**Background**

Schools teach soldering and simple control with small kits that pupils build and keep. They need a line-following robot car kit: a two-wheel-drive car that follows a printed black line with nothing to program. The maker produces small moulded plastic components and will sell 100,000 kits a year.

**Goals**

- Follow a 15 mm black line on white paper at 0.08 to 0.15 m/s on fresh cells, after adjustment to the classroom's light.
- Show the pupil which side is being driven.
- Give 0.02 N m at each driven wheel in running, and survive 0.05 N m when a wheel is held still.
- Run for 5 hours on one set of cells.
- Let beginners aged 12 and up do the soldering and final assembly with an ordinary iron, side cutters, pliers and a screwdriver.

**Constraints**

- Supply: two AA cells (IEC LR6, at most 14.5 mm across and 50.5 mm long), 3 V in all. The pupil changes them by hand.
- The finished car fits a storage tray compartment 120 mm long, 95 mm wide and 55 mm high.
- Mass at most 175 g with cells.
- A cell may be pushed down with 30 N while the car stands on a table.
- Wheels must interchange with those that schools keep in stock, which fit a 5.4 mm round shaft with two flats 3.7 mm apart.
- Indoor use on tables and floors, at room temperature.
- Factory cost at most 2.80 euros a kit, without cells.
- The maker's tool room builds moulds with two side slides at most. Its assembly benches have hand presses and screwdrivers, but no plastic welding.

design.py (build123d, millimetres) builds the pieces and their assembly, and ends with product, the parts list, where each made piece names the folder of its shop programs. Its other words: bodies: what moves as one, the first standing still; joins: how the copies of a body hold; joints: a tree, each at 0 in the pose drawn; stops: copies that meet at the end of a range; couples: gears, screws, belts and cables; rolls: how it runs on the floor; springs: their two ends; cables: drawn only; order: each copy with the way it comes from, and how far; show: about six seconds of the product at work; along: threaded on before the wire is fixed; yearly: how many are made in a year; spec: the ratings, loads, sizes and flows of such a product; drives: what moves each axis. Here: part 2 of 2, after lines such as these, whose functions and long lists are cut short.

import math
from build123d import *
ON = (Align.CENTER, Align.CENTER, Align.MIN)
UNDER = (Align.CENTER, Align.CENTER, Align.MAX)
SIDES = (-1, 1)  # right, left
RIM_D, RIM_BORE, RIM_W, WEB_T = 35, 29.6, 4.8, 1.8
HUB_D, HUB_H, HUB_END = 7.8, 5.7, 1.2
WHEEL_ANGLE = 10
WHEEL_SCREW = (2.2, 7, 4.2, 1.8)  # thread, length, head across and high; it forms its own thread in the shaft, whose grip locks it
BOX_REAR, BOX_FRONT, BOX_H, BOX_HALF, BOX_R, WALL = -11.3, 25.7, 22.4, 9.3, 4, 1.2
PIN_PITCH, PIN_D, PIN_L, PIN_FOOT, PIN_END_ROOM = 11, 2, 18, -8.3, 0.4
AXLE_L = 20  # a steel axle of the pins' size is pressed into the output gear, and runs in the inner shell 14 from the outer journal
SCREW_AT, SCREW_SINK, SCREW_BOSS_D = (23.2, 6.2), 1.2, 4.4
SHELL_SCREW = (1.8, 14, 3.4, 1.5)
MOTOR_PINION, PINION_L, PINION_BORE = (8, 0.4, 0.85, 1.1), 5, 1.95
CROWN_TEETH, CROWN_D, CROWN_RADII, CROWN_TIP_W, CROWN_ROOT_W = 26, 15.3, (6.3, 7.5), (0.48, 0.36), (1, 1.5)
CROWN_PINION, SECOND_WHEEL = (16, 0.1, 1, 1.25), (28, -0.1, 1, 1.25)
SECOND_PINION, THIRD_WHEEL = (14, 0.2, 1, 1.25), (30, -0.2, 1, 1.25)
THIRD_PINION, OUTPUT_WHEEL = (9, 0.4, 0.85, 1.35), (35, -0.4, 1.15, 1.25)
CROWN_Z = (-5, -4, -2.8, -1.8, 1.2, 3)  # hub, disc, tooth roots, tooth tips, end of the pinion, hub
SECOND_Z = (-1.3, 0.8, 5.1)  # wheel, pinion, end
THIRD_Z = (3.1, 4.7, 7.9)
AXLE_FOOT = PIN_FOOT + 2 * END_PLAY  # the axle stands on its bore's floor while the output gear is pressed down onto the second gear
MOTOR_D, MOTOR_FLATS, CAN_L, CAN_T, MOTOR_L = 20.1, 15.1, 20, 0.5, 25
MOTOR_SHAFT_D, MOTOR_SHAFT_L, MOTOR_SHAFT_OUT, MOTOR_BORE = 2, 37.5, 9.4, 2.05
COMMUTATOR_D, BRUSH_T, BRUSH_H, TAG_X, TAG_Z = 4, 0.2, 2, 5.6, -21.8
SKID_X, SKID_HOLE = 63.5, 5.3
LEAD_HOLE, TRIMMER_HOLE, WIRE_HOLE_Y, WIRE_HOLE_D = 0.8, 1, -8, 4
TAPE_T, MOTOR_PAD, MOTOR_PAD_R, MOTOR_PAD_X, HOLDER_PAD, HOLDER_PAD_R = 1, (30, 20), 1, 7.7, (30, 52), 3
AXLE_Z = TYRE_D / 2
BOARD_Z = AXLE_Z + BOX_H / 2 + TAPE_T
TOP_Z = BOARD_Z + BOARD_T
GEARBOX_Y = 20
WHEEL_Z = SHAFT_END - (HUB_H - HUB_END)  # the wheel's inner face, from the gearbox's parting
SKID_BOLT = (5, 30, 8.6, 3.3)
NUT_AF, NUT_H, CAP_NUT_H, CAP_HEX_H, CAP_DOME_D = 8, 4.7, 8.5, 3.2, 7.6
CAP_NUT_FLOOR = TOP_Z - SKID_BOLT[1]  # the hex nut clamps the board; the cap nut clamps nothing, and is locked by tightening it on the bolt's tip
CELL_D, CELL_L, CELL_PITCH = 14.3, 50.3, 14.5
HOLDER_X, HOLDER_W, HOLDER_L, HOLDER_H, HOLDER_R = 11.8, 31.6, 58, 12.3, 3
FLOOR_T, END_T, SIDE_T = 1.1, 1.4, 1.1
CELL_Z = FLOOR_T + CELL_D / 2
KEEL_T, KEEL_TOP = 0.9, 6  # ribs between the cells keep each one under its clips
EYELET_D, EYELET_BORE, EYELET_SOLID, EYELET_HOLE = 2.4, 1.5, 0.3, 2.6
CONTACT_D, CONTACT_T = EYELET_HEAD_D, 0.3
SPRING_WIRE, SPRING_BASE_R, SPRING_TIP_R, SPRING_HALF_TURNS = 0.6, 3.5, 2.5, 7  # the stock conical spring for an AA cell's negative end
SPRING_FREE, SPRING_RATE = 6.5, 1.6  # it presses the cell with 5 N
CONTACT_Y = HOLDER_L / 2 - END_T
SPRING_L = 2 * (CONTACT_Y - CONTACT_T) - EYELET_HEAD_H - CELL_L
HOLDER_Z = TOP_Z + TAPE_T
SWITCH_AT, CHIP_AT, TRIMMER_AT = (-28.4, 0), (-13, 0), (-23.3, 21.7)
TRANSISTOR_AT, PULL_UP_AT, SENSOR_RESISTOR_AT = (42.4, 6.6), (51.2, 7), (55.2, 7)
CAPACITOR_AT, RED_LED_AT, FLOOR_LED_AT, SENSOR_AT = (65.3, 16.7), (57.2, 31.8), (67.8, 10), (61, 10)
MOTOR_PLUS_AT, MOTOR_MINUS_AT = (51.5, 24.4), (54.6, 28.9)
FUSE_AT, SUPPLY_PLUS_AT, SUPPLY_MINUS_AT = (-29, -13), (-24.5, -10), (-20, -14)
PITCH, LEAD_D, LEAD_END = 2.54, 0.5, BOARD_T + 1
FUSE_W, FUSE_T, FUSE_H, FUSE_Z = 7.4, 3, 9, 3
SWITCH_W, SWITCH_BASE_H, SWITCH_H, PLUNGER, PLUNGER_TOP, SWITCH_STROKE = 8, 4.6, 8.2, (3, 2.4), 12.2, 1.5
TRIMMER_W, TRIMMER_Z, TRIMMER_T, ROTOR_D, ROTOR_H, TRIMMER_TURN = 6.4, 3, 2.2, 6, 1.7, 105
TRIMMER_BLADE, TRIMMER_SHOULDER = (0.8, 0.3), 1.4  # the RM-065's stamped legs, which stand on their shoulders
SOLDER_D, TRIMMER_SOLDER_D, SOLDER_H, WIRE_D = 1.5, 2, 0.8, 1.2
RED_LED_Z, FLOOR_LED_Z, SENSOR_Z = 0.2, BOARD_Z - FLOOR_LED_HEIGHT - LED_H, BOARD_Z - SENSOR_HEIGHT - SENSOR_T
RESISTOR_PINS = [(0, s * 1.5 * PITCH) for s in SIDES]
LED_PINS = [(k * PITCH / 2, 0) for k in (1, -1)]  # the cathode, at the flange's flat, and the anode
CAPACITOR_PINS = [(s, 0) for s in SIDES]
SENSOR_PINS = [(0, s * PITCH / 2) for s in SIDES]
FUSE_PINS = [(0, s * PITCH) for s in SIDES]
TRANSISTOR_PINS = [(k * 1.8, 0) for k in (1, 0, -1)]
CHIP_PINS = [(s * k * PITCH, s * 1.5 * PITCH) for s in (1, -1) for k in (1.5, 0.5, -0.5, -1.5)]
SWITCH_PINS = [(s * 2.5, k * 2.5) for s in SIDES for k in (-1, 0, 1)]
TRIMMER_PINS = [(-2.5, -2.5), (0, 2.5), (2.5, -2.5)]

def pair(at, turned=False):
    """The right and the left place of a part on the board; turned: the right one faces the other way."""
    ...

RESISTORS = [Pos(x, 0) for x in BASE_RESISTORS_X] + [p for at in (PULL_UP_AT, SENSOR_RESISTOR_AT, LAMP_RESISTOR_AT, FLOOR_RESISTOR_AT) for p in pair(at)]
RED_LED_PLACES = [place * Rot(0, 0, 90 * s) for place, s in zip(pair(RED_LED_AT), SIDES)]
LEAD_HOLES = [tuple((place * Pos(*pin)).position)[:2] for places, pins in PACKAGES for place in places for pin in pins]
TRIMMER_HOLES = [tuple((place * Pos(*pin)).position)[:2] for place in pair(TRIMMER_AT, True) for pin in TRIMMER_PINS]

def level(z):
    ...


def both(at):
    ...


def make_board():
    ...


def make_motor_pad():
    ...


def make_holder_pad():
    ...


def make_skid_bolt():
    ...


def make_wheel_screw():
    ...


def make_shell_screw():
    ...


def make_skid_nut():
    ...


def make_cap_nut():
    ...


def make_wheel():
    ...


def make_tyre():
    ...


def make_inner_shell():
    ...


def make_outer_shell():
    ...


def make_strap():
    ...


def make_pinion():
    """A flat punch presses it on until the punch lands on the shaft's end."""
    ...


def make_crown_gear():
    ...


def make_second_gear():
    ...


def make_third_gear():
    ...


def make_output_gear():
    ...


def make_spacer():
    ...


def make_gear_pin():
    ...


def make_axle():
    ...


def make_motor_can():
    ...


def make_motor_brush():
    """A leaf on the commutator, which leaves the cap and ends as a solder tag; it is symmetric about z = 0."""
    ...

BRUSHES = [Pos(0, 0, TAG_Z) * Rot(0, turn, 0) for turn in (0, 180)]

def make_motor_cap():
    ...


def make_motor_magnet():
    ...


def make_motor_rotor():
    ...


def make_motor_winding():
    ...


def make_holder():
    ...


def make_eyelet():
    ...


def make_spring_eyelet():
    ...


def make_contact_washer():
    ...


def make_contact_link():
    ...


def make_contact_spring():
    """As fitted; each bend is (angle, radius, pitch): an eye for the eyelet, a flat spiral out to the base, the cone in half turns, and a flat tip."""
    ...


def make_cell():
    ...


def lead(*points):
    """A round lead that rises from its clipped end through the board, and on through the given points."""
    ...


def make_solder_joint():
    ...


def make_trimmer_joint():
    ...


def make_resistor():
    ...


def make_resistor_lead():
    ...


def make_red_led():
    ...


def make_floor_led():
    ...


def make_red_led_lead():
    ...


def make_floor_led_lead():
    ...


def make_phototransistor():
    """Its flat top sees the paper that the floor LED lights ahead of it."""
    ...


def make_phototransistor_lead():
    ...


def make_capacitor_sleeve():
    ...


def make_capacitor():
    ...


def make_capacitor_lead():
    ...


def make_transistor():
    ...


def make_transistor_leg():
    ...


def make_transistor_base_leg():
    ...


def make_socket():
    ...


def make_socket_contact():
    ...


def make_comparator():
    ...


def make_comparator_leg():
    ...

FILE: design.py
def switch_clips():
    with BuildPart() as p:
        with Locations(level(1)), GridLocations(0, SWITCH_W - 0.5, 1, 2):
            Box(4, 0.5, SWITCH_BASE_H - 1, align=ON)
            Box(5.8, 0.5, 1.8, align=ON)
    return p.part


def make_switch_base():
    with BuildPart() as p:
        Box(SWITCH_W, SWITCH_W, SWITCH_BASE_H, align=ON)
        add(switch_clips(), mode=Mode.SUBTRACT)
    return p.part


def make_switch_cover():
    with BuildPart() as p:
        with Locations(level(SWITCH_BASE_H)):
            Box(SWITCH_W, SWITCH_W, SWITCH_H - SWITCH_BASE_H, align=ON)
            chamfer(p.edges().group_by(Axis.Z)[-1], 0.2)
            Box(5.1, 5.1, SWITCH_STROKE + 1, align=ON, mode=Mode.SUBTRACT)
            Box(PLUNGER[0] + 0.7, PLUNGER[1] + 0.7, SWITCH_H, align=ON, mode=Mode.SUBTRACT)
        add(switch_clips())
    return p.part


def make_switch_plunger():
    foot = SWITCH_BASE_H + SWITCH_STROKE
    with BuildPart() as p:
        with Locations(level(foot)):
            Box(5, 5, 1, align=ON)
            Box(PLUNGER[0] + 0.6, PLUNGER[1] + 0.6, SWITCH_H + 1 - foot, align=ON)
            Box(*PLUNGER, PLUNGER_TOP - foot, align=ON)
        chamfer(p.edges().group_by(Axis.Z)[-1], 0.3)
    return p.part


def make_switch_pin():
    return lead((0, 0, 0))


def make_fuse():
    with BuildPart() as p:
        with Locations(level(FUSE_Z)):
            Box(FUSE_T, FUSE_W, FUSE_H, align=ON)
        fillet(p.edges().filter_by(Axis.X).group_by(Axis.Z)[-1], FUSE_W / 2 - 0.4)
    return p.part


def make_fuse_lead():
    return lead((0, 0, FUSE_Z))


def make_trimmer():
    with BuildPart() as p:
        with BuildSketch(level(TRIMMER_Z)) as s:
            with Locations((0, -0.2)):
                Rectangle(TRIMMER_W, TRIMMER_W + 0.8)
            fillet(s.vertices().group_by(Axis.Y)[-1], 2.2)
        extrude(amount=TRIMMER_T)
        chamfer(p.edges().group_by(Axis.Z)[-1], 0.2)
        Hole(1.03)
    return p.part


def make_trimmer_rotor():
    foot = TRIMMER_Z + TRIMMER_T
    with BuildPart() as p:
        with BuildSketch(level(foot)):
            Circle(ROTOR_D / 2)
            with Locations((0, 0.6 - ROTOR_D)):
                Rectangle(ROTOR_D, ROTOR_D, mode=Mode.SUBTRACT)
        extrude(amount=ROTOR_H)
        fillet(p.edges().group_by(Axis.Z)[-1], 0.3)
        with Locations(level(foot + ROTOR_H)):
            Box(4.2, 0.8, 1, align=UNDER, mode=Mode.SUBTRACT)
            Box(0.8, 3, 1, align=UNDER, mode=Mode.SUBTRACT)
        with Locations(level(foot)):  # stem and its staked end
            Cylinder(1, TRIMMER_T, align=UNDER)
        with Locations(level(TRIMMER_Z)):
            Cylinder(1.4, 0.4, align=UNDER)
    return p.part


def trimmer_blade():
    with BuildPart() as p:
        Box(*TRIMMER_BLADE, LEAD_END, align=UNDER)
        Box(TRIMMER_SHOULDER, TRIMMER_BLADE[1], TRIMMER_Z, align=ON)
    return p.part


def make_trimmer_leg():
    edge = -0.6 - TRIMMER_W / 2 - TRIMMER_PINS[0][1]
    with BuildPart() as p:
        add(trimmer_blade())
        with Locations((0, edge - TRIMMER_BLADE[1], TRIMMER_Z)):
            Box(TRIMMER_SHOULDER, TRIMMER_BLADE[1] - edge, TRIMMER_BLADE[1], align=(Align.CENTER, Align.MIN, Align.MAX))
            Box(TRIMMER_SHOULDER, TRIMMER_BLADE[1], TRIMMER_T - 0.3, align=(Align.CENTER, Align.MIN, Align.MIN))
    return p.part


def make_trimmer_wiper():
    return trimmer_blade()


# ---- Places

def meshed(angle, gear, mate, mate_ahead):
    """The angle at which mate meshes with gear, whose own is angle."""
    towards = 0 if mate_ahead else 180
    return towards + 180 + (180 - gear[0] * (angle - towards)) / mate[0]


THIRD_ANGLE = meshed(WHEEL_ANGLE, OUTPUT_WHEEL, THIRD_PINION, True)
SECOND_ANGLE = meshed(THIRD_ANGLE, THIRD_WHEEL, SECOND_PINION, False)
CROWN_ANGLE = meshed(SECOND_ANGLE, SECOND_WHEEL, CROWN_PINION, True)
PINION_ANGLE = (180 + CROWN_ANGLE * CROWN_TEETH) / MOTOR_PINION[0]
GEARBOXES = [Location((0, s * GEARBOX_Y, AXLE_Z), (-90 * s, 0, 0)) for s in SIDES]
MOTORS = [Plane((BOX_FRONT, s * GEARBOX_Y, AXLE_Z), x_dir=(0, 0, -s), z_dir=(-1, 0, 0)).location for s in SIDES]
WHEELS = [g * Location((0, 0, WHEEL_Z), WHEEL_ANGLE) for g in GEARBOXES]
ON_TOP = Pos(0, 0, TOP_Z)
FLOOR_LEDS, SENSORS = ([Pos(0, 0, BOARD_Z) * place * Rot(180, 0, 0) for place in pair(at)] for at in (FLOOR_LED_AT, SENSOR_AT))
RED_LEDS, CAPACITORS, TRANSISTORS = ([ON_TOP * place for place in places] for places in (RED_LED_PLACES, pair(CAPACITOR_AT), pair(TRANSISTOR_AT)))
TRIMMERS = [ON_TOP * place for place in pair(TRIMMER_AT, True)]
CHIP, SWITCH, FUSE = ON_TOP * Pos(*CHIP_AT), ON_TOP * Pos(*SWITCH_AT), ON_TOP * Pos(*FUSE_AT)


def contact(row, side, rise=0):
    """On the inside of an end wall of the holder, z inward; row: -1 the rear cell, 1 the front one."""
    return Plane((HOLDER_X + row * CELL_PITCH / 2, side * (CONTACT_Y - rise), HOLDER_Z + CELL_Z), x_dir=(1, 0, 0), z_dir=(0, -side, 0)).location


if __name__ == "__main__":
    board, motor_pad, holder_pad, skid_bolt, skid_nut, cap_nut = make_board(), make_motor_pad(), make_holder_pad(), make_skid_bolt(), make_skid_nut(), make_cap_nut()
    wheel, tyre, wheel_screw = make_wheel(), make_tyre(), make_wheel_screw()
    inner_shell, outer_shell, shell_screw, strap, gear_pin, spacer = make_inner_shell(), make_outer_shell(), make_shell_screw(), make_strap(), make_gear_pin(), make_spacer()
    pinion, crown_gear, second_gear, third_gear, output_gear = make_pinion(), make_crown_gear(), make_second_gear(), make_third_gear(), make_output_gear()
    can, cap, brush, magnet, rotor, winding = make_motor_can(), make_motor_cap(), make_motor_brush(), make_motor_magnet(), make_motor_rotor(), make_motor_winding()
    holder, washer, link, spring, cell = make_holder(), make_contact_washer(), make_contact_link(), make_contact_spring(), make_cell()
    plus_eyelet, spring_eyelet, axle, trimmer_joint = make_eyelet(), make_spring_eyelet(), make_axle(), make_trimmer_joint()
    resistor, resistor_lead = make_resistor(), make_resistor_lead()
    red_led, red_lead, floor_led, floor_lead = make_red_led(), make_red_led_lead(), make_floor_led(), make_floor_led_lead()
    sensor, sensor_lead, capacitor, sleeve, capacitor_lead = make_phototransistor(), make_phototransistor_lead(), make_capacitor(), make_capacitor_sleeve(), make_capacitor_lead()
    transistor, transistor_leg, base_leg = make_transistor(), make_transistor_leg(), make_transistor_base_leg()
    trimmer, trimmer_rotor, trimmer_leg, wiper = make_trimmer(), make_trimmer_rotor(), make_trimmer_leg(), make_trimmer_wiper()
    socket_contact, comparator_leg, switch_pin, solder_joint = make_socket_contact(), make_comparator_leg(), make_switch_pin(), make_solder_joint()
    fuse, fuse_lead = make_fuse(), make_fuse_lead()
    assembly = Compound(children=[
        Location((0, 0, BOARD_Z)) * board,  # Board-1
        Location((SKID_X, 0, TOP_Z), 15) * skid_bolt,  # Skid bolt-1
        Location((SKID_X, 0, BOARD_Z - NUT_H)) * skid_nut,  # Skid nut-1
        Location((SKID_X, 0, CAP_NUT_H), (180, 0, 0)) * cap_nut,  # Cap nut-1
        *[Location((MOTOR_PAD_X, s * GEARBOX_Y, BOARD_Z - TAPE_T)) * motor_pad for s in SIDES],  # Motor pad
        *[g * Rot(180, 0, 0) * inner_shell for g in GEARBOXES],  # Inner shell
        *[g * outer_shell for g in GEARBOXES],  # Outer shell
        *[g * Pos(*at, BOX_HALF - SCREW_SINK) * shell_screw for g in GEARBOXES for at in both(SCREW_AT)],  # Shell screw
        *[g * Pos(PIN_PITCH, 0, PIN_FOOT) * gear_pin for g in GEARBOXES],  # Gear pin
        *[g * Pos(0, 0, AXLE_FOOT) * axle for g in GEARBOXES],  # Axle
        *[g * spacer for g in GEARBOXES],  # Spacer
        *[g * Location((PIN_PITCH, 0, 0), CROWN_ANGLE) * crown_gear for g in GEARBOXES],  # Crown gear
        *[g * Rot(0, 0, SECOND_ANGLE) * second_gear for g in GEARBOXES],  # Second gear
        *[g * Location((PIN_PITCH, 0, 0), THIRD_ANGLE) * third_gear for g in GEARBOXES],  # Third gear
        *[g * Rot(0, 0, WHEEL_ANGLE) * output_gear for g in GEARBOXES],  # Output gear
        *[g * Pos(BOX_FRONT - MOTOR_SHAFT_OUT, 0, 0) * Rot(PINION_ANGLE, 0, 0) * Rot(0, 90, 0) * pinion for g in GEARBOXES],  # Pinion
        *[g * strap for g in GEARBOXES],  # Strap
        *[m * can for m in MOTORS],  # Motor can
        *[m * cap for m in MOTORS],  # Motor cap
        *[m * b * brush for m in MOTORS for b in BRUSHES],  # Motor brush
        *[m * Rot(0, 0, turn) * magnet for m in MOTORS for turn in (0, 180)],  # Motor magnet
        *[m * rotor for m in MOTORS],  # Motor rotor
        *[m * winding for m in MOTORS],  # Motor winding
        *[w * wheel for w in WHEELS],  # Wheel
        *[w * Pos(0, 0, RIM_W / 2) * tyre for w in WHEELS],  # Tyre
        *[w * Pos(0, 0, HUB_H) * wheel_screw for w in WHEELS],  # Wheel screw
        Location((HOLDER_X, 0, TOP_Z)) * holder_pad,  # Holder pad-1
        Location((HOLDER_X, 0, HOLDER_Z)) * holder,  # Holder-1
        *[contact(row, -1) * washer for row in SIDES],  # Contact washer
        contact(0, 1) * link,  # Contact link-1
        *[contact(-side, side, CONTACT_T) * plus_eyelet for side in SIDES],  # Eyelet
        *[contact(row, row, CONTACT_T + SPRING_WIRE) * spring_eyelet for row in SIDES],  # Spring eyelet
        *[contact(row, row, CONTACT_T) * spring for row in SIDES],  # Contact spring
        *[contact(row, row, CONTACT_T + SPRING_L) * cell for row in SIDES],  # Cell
        *[ON_TOP * place * resistor for place in RESISTORS],  # Resistor
        *[ON_TOP * place * Rot(0, 0, turn) * Pos(*RESISTOR_PINS[0]) * resistor_lead for place in RESISTORS for turn in (0, 180)],  # Resistor lead
        *[place * Pos(0, 0, RED_LED_Z) * red_led for place in RED_LEDS],  # Red LED
        *[place * Pos(*pin) * red_lead for place in RED_LEDS for pin in LED_PINS],  # Red LED lead
        *[place * Pos(0, 0, FLOOR_LED_Z) * floor_led for place in FLOOR_LEDS],  # Floor LED
        *[place * Pos(*pin) * floor_lead for place in FLOOR_LEDS for pin in LED_PINS],  # Floor LED lead
        *[place * sensor for place in SENSORS],  # Phototransistor
        *[place * Pos(*pin) * sensor_lead for place in SENSORS for pin in SENSOR_PINS],  # Phototransistor lead
        *[place * capacitor for place in CAPACITORS],  # Capacitor
        *[place * sleeve for place in CAPACITORS],  # Capacitor sleeve
        *[place * Pos(*pin) * capacitor_lead for place in CAPACITORS for pin in CAPACITOR_PINS],  # Capacitor lead
        *[place * transistor for place in TRANSISTORS],  # Transistor
        *[place * Rot(0, 0, turn) * Pos(*TRANSISTOR_PINS[0]) * transistor_leg for place in TRANSISTORS for turn in (0, 180)],  # Transistor leg
        *[place * base_leg for place in TRANSISTORS],  # Transistor base leg
        *[place * trimmer for place in TRIMMERS],  # Trimmer
        *[place * trimmer_rotor for place in TRIMMERS],  # Trimmer rotor
        *[place * Pos(*pin) * trimmer_leg for place in TRIMMERS for pin in TRIMMER_PINS[::2]],  # Trimmer leg
        *[place * Pos(*TRIMMER_PINS[1]) * wiper for place in TRIMMERS],  # Trimmer wiper
        CHIP * make_socket(),  # Socket-1
        *[CHIP * Pos(*pin) * socket_contact for pin in CHIP_PINS],  # Socket contact
        CHIP * make_comparator(),  # Comparator-1
        *[CHIP * Location((*pin, 0), 0 if pin[1] > 0 else 180) * comparator_leg for pin in CHIP_PINS],  # Comparator leg
        SWITCH * make_switch_base(),  # Switch base-1
        SWITCH * make_switch_cover(),  # Switch cover-1
        SWITCH * make_switch_plunger(),  # Switch plunger-1
        *[SWITCH * Pos(*pin) * switch_pin for pin in SWITCH_PINS],  # Switch pin
        FUSE * fuse,  # Fuse-1
        *[FUSE * Pos(*pin) * fuse_lead for pin in FUSE_PINS],  # Fuse lead
        *[Location((*at, BOARD_Z)) * solder_joint for at in LEAD_HOLES],  # Solder joint
        *[Location((*at, BOARD_Z)) * trimmer_joint for at in TRIMMER_HOLES],  # Trimmer joint
    ])


# ---- The product

def made(folder, material, finish, **more):
    return {"folder": folder, "material": material, "finish": finish, **more}


def unit(name, parts):
    """The parts of one bought unit: piece -> (material, finish, grams)."""
    return {piece: {"bought": name, "material": material, "finish": finish, "grams": grams} for piece, (material, finish, grams) in parts.items()}


def metric(male, start, end):
    return [{"male": male, "d": SKID_BOLT[0], "pitch": 0.8, "from": [0, 0, start], "to": [0, 0, end]}]


YELLOW, WHITE, BLACK = "#e6d21e plastic", "#f1ede0 plastic", "#18181a plastic"
SOLDER_WIRE = "solder wire Sn99.3Cu0.7, melted in place"
PIECES = {
    "Board": made("board", "FR4", "#7f888c plastic"),
    "Motor pad": made("motor_pad", "foam", "black foam"),
    "Holder pad": made("holder_pad", "foam", "white foam"),
    "Inner shell": made("inner_shell", "ABS", YELLOW),
    "Outer shell": made("outer_shell", "ABS", YELLOW),
    "Pinion": made("pinion", "acetal (POM)", WHITE),
    "Crown gear": made("crown_gear", "acetal (POM)", WHITE),
    "Second gear": made("second_gear", "acetal (POM)", WHITE),
    "Third gear": made("third_gear", "acetal (POM)", WHITE),
    "Output gear": made("output_gear", "acetal (POM)", WHITE),
    "Spacer": made("spacer", "acetal (POM)", WHITE),
    "Strap": made("strap", "TPU", "clear"),
    "Wheel": made("wheel", "ABS", "#f2b705 plastic"),
    "Tyre": made("tyre", "rubber NR", "black rubber"),
    "Holder": made("holder", "ABS", BLACK),
    "Eyelet": made("eyelet", "brass C260", "brass", set=True),
    "Spring eyelet": made("spring_eyelet", "brass C260", "brass", set=True),
    "Contact washer": made("contact_washer", "brass C260", "nickel"),
    "Contact link": made("contact_link", "brass C260", "nickel"),
    "Contact spring": {"bought": f"conical battery spring for AA with rivet eye {EYELET_D}, wire {SPRING_WIRE}, free length {SPRING_FREE}, {SPRING_RATE} N/mm",
                       "material": "spring steel", "finish": "nickel", "grams": 0.2},
    "Gear pin": {"bought": f"ISO2338 {PIN_D}x{PIN_L}"},
    "Axle": {"bought": f"ISO2338 {PIN_D}x{AXLE_L}"},
    "Shell screw": {"bought": "TAPPING {}x{}".format(*SHELL_SCREW)},
    "Wheel screw": {"bought": "TAPPING {}x{}".format(*WHEEL_SCREW)},
    "Skid bolt": {"bought": "small pan head screw M5 x 30, cross recess", "material": "steel", "finish": "zinc steel", "grams": 5, "threads": metric(True, 0, -SKID_BOLT[1])},
    "Skid nut": {"bought": "ISO4032 M5"},
    "Cap nut": {"bought": "low domed cap nut M5", "material": "steel", "finish": "nickel", "grams": 2, "threads": metric(False, 0, CAP_NUT_H - CAP_NUT_FLOOR)},
    "Cell": {"bought": "CELL AA", "finish": "#22242c paint", "grams": 23},
    **unit("brushed DC motor, size 130, knurled shaft, 3 V 0.25 A, 5200 rpm", {
        "Motor can": ("steel", "zinc steel", 5.5), "Motor cap": ("PA6", BLACK, 1), "Motor brush": ("phosphor bronze", "brass", 0.05),
        "Motor magnet": ("ferrite", "#3a3a3c plastic", 2), "Motor rotor": ("steel", "steel", 4.5), "Motor winding": ("copper", "copper", 2.1)}),
    **unit("metal film resistor 0.25 W (4 x 51, 2 x 100, 2 x 1k, 2 x 3k3)", {"Resistor": ("ceramic", "#3f9fd0 plastic", 0.1), "Resistor lead": ("copper", "tin", 0.008)}),
    **unit("red LED 5 mm, 2 V 30 mA", {"Red LED": ("epoxy", "#d0121c plastic", 0.2), "Red LED lead": ("copper", "tin", 0.005)}),
    **unit("clear LED 5 mm, red light, 2 V 30 mA", {"Floor LED": ("epoxy", "clear", 0.2), "Floor LED lead": ("copper", "tin", 0.035)}),
    **unit("phototransistor for visible light, 5 mm, flat top, cadmium-free", {"Phototransistor": ("epoxy", "clear", 0.15), "Phototransistor lead": ("copper", "tin", 0.04)}),
    **unit("electrolytic capacitor 100 uF 25 V, 5 x 11", {
        "Capacitor": ("aluminium", "aluminium", 0.3), "Capacitor sleeve": ("PET", "#12141c plastic", 0.1), "Capacitor lead": ("copper", "tin", 0.005)}),
    **unit("PNP transistor S8550, TO-92, 0.5 A", {
        "Transistor": ("epoxy", BLACK, 0.15), "Transistor leg": ("copper", "tin", 0.009), "Transistor base leg": ("copper", "tin", 0.009)}),
    **unit("trimmer potentiometer RM-065, 10k", {
        "Trimmer": ("PBT", "#1560c8 plastic", 0.2), "Trimmer rotor": ("PA6", "#e4e4de plastic", 0.05), "Trimmer leg": ("steel", "tin", 0.015), "Trimmer wiper": ("steel", "tin", 0.02)}),
    **unit("IC socket DIP-8", {"Socket": ("PBT", BLACK, 0.3), "Socket contact": ("phosphor bronze", "tin", 0.02)}),
    **unit("dual comparator LM393, DIP-8", {"Comparator": ("epoxy", "#1e2024 plastic", 0.4), "Comparator leg": ("copper", "tin", 0.012)}),
    **unit("latching push switch 8 x 8, two poles, 30 V 0.5 A", {
        "Switch base": ("PA6", BLACK, 0.35), "Switch cover": ("acetal (POM)", "#94979e plastic", 0.2), "Switch plunger": ("acetal (POM)", "#d5d8d8 plastic", 0.1), "Switch pin": ("brass", "tin", 0.004)}),
    **unit("resettable fuse 30 V, holds 0.9 A, trips at 1.8 A, 0.1 ohm", {"Fuse": ("epoxy", "#d9a514 plastic", 0.4), "Fuse lead": ("copper", "tin", 0.01)}),
    "Solder joint": {"bought": SOLDER_WIRE, "material": "tin", "finish": "tin", "grams": 0.004},
    "Trimmer joint": {"bought": f"{SOLDER_WIRE} on a flat leg", "material": "tin", "finish": "tin", "grams": 0.01},
}

RATIOS = [OUTPUT_WHEEL[0] / THIRD_PINION[0], THIRD_WHEEL[0] / SECOND_PINION[0], SECOND_WHEEL[0] / CROWN_PINION[0], CROWN_TEETH / MOTOR_PINION[0]]
RATED_TORQUE, STALL_TORQUE, WHEEL_SPEED, HAND_PUSH = 0.02, 0.05, 650, 30  # N m, N m, degrees a second, N
DRIVES = [(1, -1, "right"), (2, 1, "left")]  # copy number, side, name
DOWN, UP = [0, 0, -1], [0, 0, 1]


def copies(piece, *numbers):
    return [f"{piece}-{n}" for n in numbers]


def each(n, *pieces):
    return [f"{piece}-{n}" for piece in pieces]


def two(n):
    return 2 * n - 1, 2 * n


def put(what, way, travel):
    return {"put": what, "from": way, "travel": travel}


def hinge(name, at, axis, **more):
    return {"name": name, "type": "hinge", "on": "chassis", "moves": name, "at": at, "axis": axis, **more}


BODIES, JOINTS, COUPLES, JOINS, GROUPS = {"chassis": ["Board-1"], "switch": ["Switch plunger-1"]}, [], [], [], []

for n, s, side in DRIVES:
    y, out = s * GEARBOX_Y, [0, s, 0]
    BODIES |= {f"{side} wheel": each(n, "Output gear", "Axle", "Wheel", "Tyre", "Wheel screw"), f"{side} third gear": each(n, "Third gear"), f"{side} second gear": each(n, "Second gear"),
               f"{side} crown gear": each(n, "Crown gear"), f"{side} rotor": each(n, "Motor rotor", "Motor winding", "Pinion"), f"{side} trimmer": each(n, "Trimmer rotor")}
    JOINTS += [hinge(f"{side} {name}", [x, y + s * z, AXLE_Z], [0, 1, 0]) for name, x, z in
               (("wheel", 0, BOX_HALF), ("third gear", PIN_PITCH, THIRD_Z[1]), ("second gear", 0, SECOND_Z[1]), ("crown gear", PIN_PITCH, CROWN_Z[3]))]
    JOINTS += [hinge(f"{side} rotor", [BOX_FRONT, y, AXLE_Z], [1, 0, 0]),
               hinge(f"{side} trimmer", [TRIMMER_AT[0], s * TRIMMER_AT[1], TOP_Z + TRIMMER_Z], UP, range=[-TRIMMER_TURN, TRIMMER_TURN], holds_by=each(n, "Trimmer rotor", "Trimmer"))]
    COUPLES += [{"follows": f"{side} third gear", "drive": f"{side} wheel", "ratio": -RATIOS[0], "between": each(n, "Third gear", "Output gear")},
                {"follows": f"{side} second gear", "drive": f"{side} third gear", "ratio": -RATIOS[1], "between": each(n, "Second gear", "Third gear")},
                {"follows": f"{side} crown gear", "drive": f"{side} second gear", "ratio": -RATIOS[2], "between": each(n, "Crown gear", "Second gear")},
                {"follows": f"{side} rotor", "drive": f"{side} crown gear", "ratio": s * RATIOS[3], "between": each(n, "Pinion", "Crown gear")}]
    JOINS += [[*each(n, "Pinion", "Motor rotor"), "press"], [*each(n, "Wheel", "Output gear"), "press"],
              [*each(n, "Axle", "Output gear"), "press"], [*each(n, "Gear pin", "Inner shell"), "press"], [*each(n, "Gear pin", "Outer shell"), "press"],
              [*each(n, "Strap", "Inner shell"), "snap"], [*each(n, "Strap", "Outer shell"), "snap"],  # its eyes are stretched over the hooks
              [*each(n, "Tyre", "Wheel"), "press"],  # stretched over the rim into the groove
              [f"Motor pad-{n}", "Board-1", "glue"], [*each(n, "Motor pad", "Inner shell"), "glue"], [*each(n, "Motor pad", "Outer shell"), "glue"]]  # the tape's own adhesive
    GROUPS += [
        {"group": f"{side} motor", "steps": [
            {"put": each(n, "Motor can", "Motor cap", "Motor rotor", "Motor winding") + copies("Motor magnet", *two(n)) + copies("Motor brush", *two(n))},
            put(each(n, "Pinion"), [-1, 0, 0], 10)]},
        {"group": f"{side} wheel", "steps": [{"put": each(n, "Wheel")}, put(each(n, "Tyre"), out, 10)]},
        {"group": f"{side} drive", "steps": [  # pins and teeth are greased before the shells close
            {"put": each(n, "Inner shell")}, put(each(n, "Gear pin", "Axle"), out, 20), put(each(n, "Spacer"), out, 20), put(each(n, "Crown gear"), out, 20),
            put(each(n, "Second gear"), out, 20), put([f"@{side} motor"], out, 25), put(each(n, "Third gear"), out, 20), put(each(n, "Output gear"), out, 20),
            put(each(n, "Outer shell"), out, 25), put(copies("Shell screw", *two(n)), out, 20), put(each(n, "Strap"), [1, 0, 0], 30),
            put([f"@{side} wheel"], out, 10), put(each(n, "Wheel screw"), out, 10), put(each(n, "Motor pad"), UP, 10)]}]

# Each soldered part, low ones first: its leads, its other pieces, and the side of the board that it comes from
SOLDERED = [*[(copies("Resistor lead", *two(n)), each(n, "Resistor"), UP) for n in range(1, len(RESISTORS) + 1)],
            (copies("Socket contact", *range(1, len(CHIP_PINS) + 1)), each(1, "Socket"), UP),
            *[(copies("Trimmer leg", *two(n)) + each(n, "Trimmer wiper"), each(n, "Trimmer", "Trimmer rotor"), UP) for n in (1, 2)],
            *[(copies("Transistor leg", *two(n)) + each(n, "Transistor base leg"), each(n, "Transistor"), UP) for n in (1, 2)],
            *[(copies("Red LED lead", *two(n)), each(n, "Red LED"), UP) for n in (1, 2)],
            *[(copies("Capacitor lead", *two(n)), each(n, "Capacitor", "Capacitor sleeve"), UP) for n in (1, 2)],
            (copies("Switch pin", *range(1, len(SWITCH_PINS) + 1)), each(1, "Switch base", "Switch cover", "Switch plunger"), UP),
            (copies("Fuse lead", 1, 2), each(1, "Fuse"), UP),
            *[(copies(f"{part} lead", *two(n)), each(n, part), DOWN) for part in ("Phototransistor", "Floor LED") for n in (1, 2)]]
SOLDER = copies("Solder joint", *range(1, len(LEAD_HOLES) + 1)) + copies("Trimmer joint", *range(1, len(TRIMMER_HOLES) + 1))
CHIP_LEGS = copies("Comparator leg", *range(1, len(CHIP_PINS) + 1))
JOINS += [[copy, "Board-1", "solder"] for copy in [copy for leads, _, _ in SOLDERED for copy in leads] + SOLDER]
JOINS += [*[[leg, f"Socket contact-{n}", "press"] for n, leg in enumerate(CHIP_LEGS, 1)],  # plugged into spring contacts
          ["Holder pad-1", "Board-1", "glue"], ["Holder pad-1", "Holder-1", "glue"],  # the tape's own adhesive
          *[[copy, "Holder-1", "stake"] for n in (1, 2) for copy in each(n, "Eyelet", "Spring eyelet")],
          *[[*each(n, "Contact spring", "Spring eyelet"), "crimp"] for n in (1, 2)],  # the spring's eye lies between the head and the washer or link, and is clamped as the eyelet is set
          *[[copy, "Holder-1", "snap"] for copy in copies("Cell", 1, 2)]]
# The range is from off to latched on; to latch and to release, the plunger is pushed about 1 further
JOINTS += [{"name": "switch", "type": "slide", "on": "chassis", "moves": "switch", "at": [*SWITCH_AT, TOP_Z + SWITCH_H], "axis": DOWN, "range": [0, SWITCH_STROKE], "holds_by": ["Switch plunger-1", "Switch cover-1"]}]

ORDER = [*GROUPS,
         {"group": "holder", "steps": [
             {"put": ["Holder-1"]}, put(copies("Contact washer", 1, 2), [0, 1, 0], 10), {"put": ["Contact link-1"], "path": [[0, -2, 0], [0, 0, 12]]},
             *[put(each(n, piece), [0, -s, 0], 12) for n, s in enumerate(SIDES, 1) for piece in ("Contact spring", "Spring eyelet", "Eyelet")], put(["Holder pad-1"], DOWN, 10)]},
         {"put": ["Board-1"]}, *[put(parts + leads, way, 15) for leads, parts, way in SOLDERED if way == UP],
         put(["Skid bolt-1"], UP, 35), put(["Skid nut-1"], DOWN, 35), put(["Cap nut-1"], DOWN, 10), *[put(parts + leads, way, 15) for leads, parts, way in SOLDERED if way == DOWN],
         {"put": SOLDER, "in_place": "poured"},  # each part is soldered with an iron as it goes in, and its leads are clipped
         put(["@right drive"], DOWN, 30), put(["@left drive"], DOWN, 30), put(["@holder"], UP, 20), put(["Comparator-1", *CHIP_LEGS], UP, 10),
         *[put(each(n, "Cell"), UP, 20) for n in (1, 2)]]


def cable(finish, *points):
    return {"d": WIRE_D, "finish": f"{finish} plastic", "through": [["chassis", list(at), list(way)] for at, way in points]}


def holder_lead(finish, row, pad):
    """From an eyelet, in through the end wall's notch, along the floor beside the rib, down through the board and back to its pad."""
    x, wall, floor, under = HOLDER_X + row * (KEEL_T + WIRE_D + 0.2) / 2, -HOLDER_L / 2, HOLDER_Z + FLOOR_T + 0.9, BOARD_Z - WIRE_D / 2
    return cable(finish, ((HOLDER_X + row * (CELL_PITCH / 2 - 1), wall - 0.7, HOLDER_Z + CELL_Z - 1), (-row, -0.3, -1)),
                 ((x + row, wall - 1.8, floor + 1.2), (-row, 0.2, -1)), ((x, wall + 0.5, floor), (0, 1, 0)),
                 ((x, WIRE_HOLE_Y - 4.5, floor + 1.2), (0, 1, 0)), ((x - row * 0.4, WIRE_HOLE_Y + row * 0.5, TOP_Z), DOWN),
                 ((HOLDER_X - 5, WIRE_HOLE_Y + row * 0.8, under - 3), (-1, 0, 0)), ((BOX_REAR - 1, WIRE_HOLE_Y + row * 0.8, under - 1.5), (-1, 0, 0)),
                 ((*pad, under), (-1, -0.5, 0.2)))


def motor_lead(finish, side, row, pad, start, *way):
    """From the upper (row 1) or lower tag on a motor's inner side, by the given points, to its pad; y counts outboard."""
    tag = (BOX_FRONT - TAG_Z, GEARBOX_Y - MOTOR_FLATS / 2 - BRUSH_T - WIRE_D / 2, AXLE_Z + row * TAG_X)
    points = (tag, start), *way[:-1], ((*pad, BOARD_Z - WIRE_D / 2), way[-1])
    return cable(finish, *[[(x, side * y, z) for x, y, z in point] for point in points])


# Supply: one rail, 3 V from two alkaline AA cells; 0.2 A on the track, 0.33 A at rated torque and 0.53 A with a motor stalled (0.45 A).
#   from the plus pad through the fuse to both poles of the switch: one feeds the transistors (0.49 A at most), the other the comparator, sensors and floor LEDs (0.04 A)
#   right motor: PNP switch Q1 (0.5 A), comparator output 1, green and black wires to pads J3 (+) and J4 (-)
#   left motor: PNP switch Q2 (0.5 A), comparator output 7, white and red wires to pads J5 (+) and J6 (-)
# Each holder lead's stripped end is wound round its eyelet's tail and clinched under the star as it is set, so that no iron heats the holder.
# The other ends are soldered to the tags and pads once the drives are on; none of these joints is drawn
CABLES = [holder_lead("red", 1, SUPPLY_PLUS_AT), holder_lead("black", -1, SUPPLY_MINUS_AT),
          motor_lead("#14876a", -1, 1, MOTOR_PLUS_AT, (-1, 0, 0.4), ((41.5, 13.5, 28.2), (-0.6, 1, 0.7)), ((40, 20, 30.1), (0, 1, 0)), ((44.5, 28.6, 27.8), (1, 0.1, 0)), (0.6, -1, 0.3)),
          motor_lead("white", 1, 1, MOTOR_PLUS_AT, (1, -0.2, 0), ((55.5, 15.5, 26.5), (0.1, 1, 0.3)), (-1, 1, 0.4)),
          *[motor_lead(finish, side, -1, MOTOR_MINUS_AT, (1, -0.2, 0), ((56, 11, 19), (0.3, 0.3, 1)), ((57.6, 20, 27), (0, 1, 0.3)), (-0.7, 1, 0.3)) for finish, side in (("black", -1), ("red", 1))]]

product = {
    "name": "Line-following car kit", "yearly": 100000, "pieces": PIECES, "bodies": BODIES, "joins": JOINS, "joints": JOINTS, "couples": COUPLES,
    "stops": [{"joint": "switch", "at": 0, "between": ["Switch plunger-1", "Switch cover-1"]}, {"joint": "switch", "at": SWITCH_STROKE, "between": ["Switch plunger-1", "Switch base-1"]}],
    # 0.85 mN m at 0.25 A and 1.8 mN m stalled, through 47.4:1 and four meshes of 88 %; the speed is that without load, and the circuit drives forward only
    "drives": [{"joint": f"{side} wheel", "by": each(n, "Motor can", "Motor rotor"), "rated": RATED_TORQUE, "peak": STALL_TORQUE, "speed": WHEEL_SPEED, "brake": False} for n, _, side in DRIVES],
    "rolls": {"along": [1, 0, 0], "wheels": [[f"{side} wheel", f"Tyre-{n}"] for n, _, side in DRIVES]},
    "springs": [{"copy": f"Contact spring-{n}", **{end: ["chassis", list(contact(row, row, CONTACT_T + rise).position)] for end, rise in (("from", 0), ("to", SPRING_L))}} for n, row in enumerate(SIDES, 1)],
    "cables": CABLES, "order": ORDER,
    "show": [{"move": {"right trimmer": 30, "left trimmer": -30}, "seconds": 0.6}, {"move": {"switch": SWITCH_STROKE}, "seconds": 0.4}, {"light": True, "seconds": 0.4},
             {"move": {"roll": 360}, "seconds": 4.6, "steady": True}],
    "spec": {"size": [105, 84, 49], "grams": 155, "volts": 3, "watts": 1, "run_hours": 5,  # the mass is an estimate: a kit of about 110 g and two cells
             "loads": [*[{"joint": f"{side} wheel", "newton_metres": STALL_TORQUE} for _, _, side in DRIVES], {"on": "Cell-1", "newtons": HAND_PUSH, "way": DOWN}]},
}
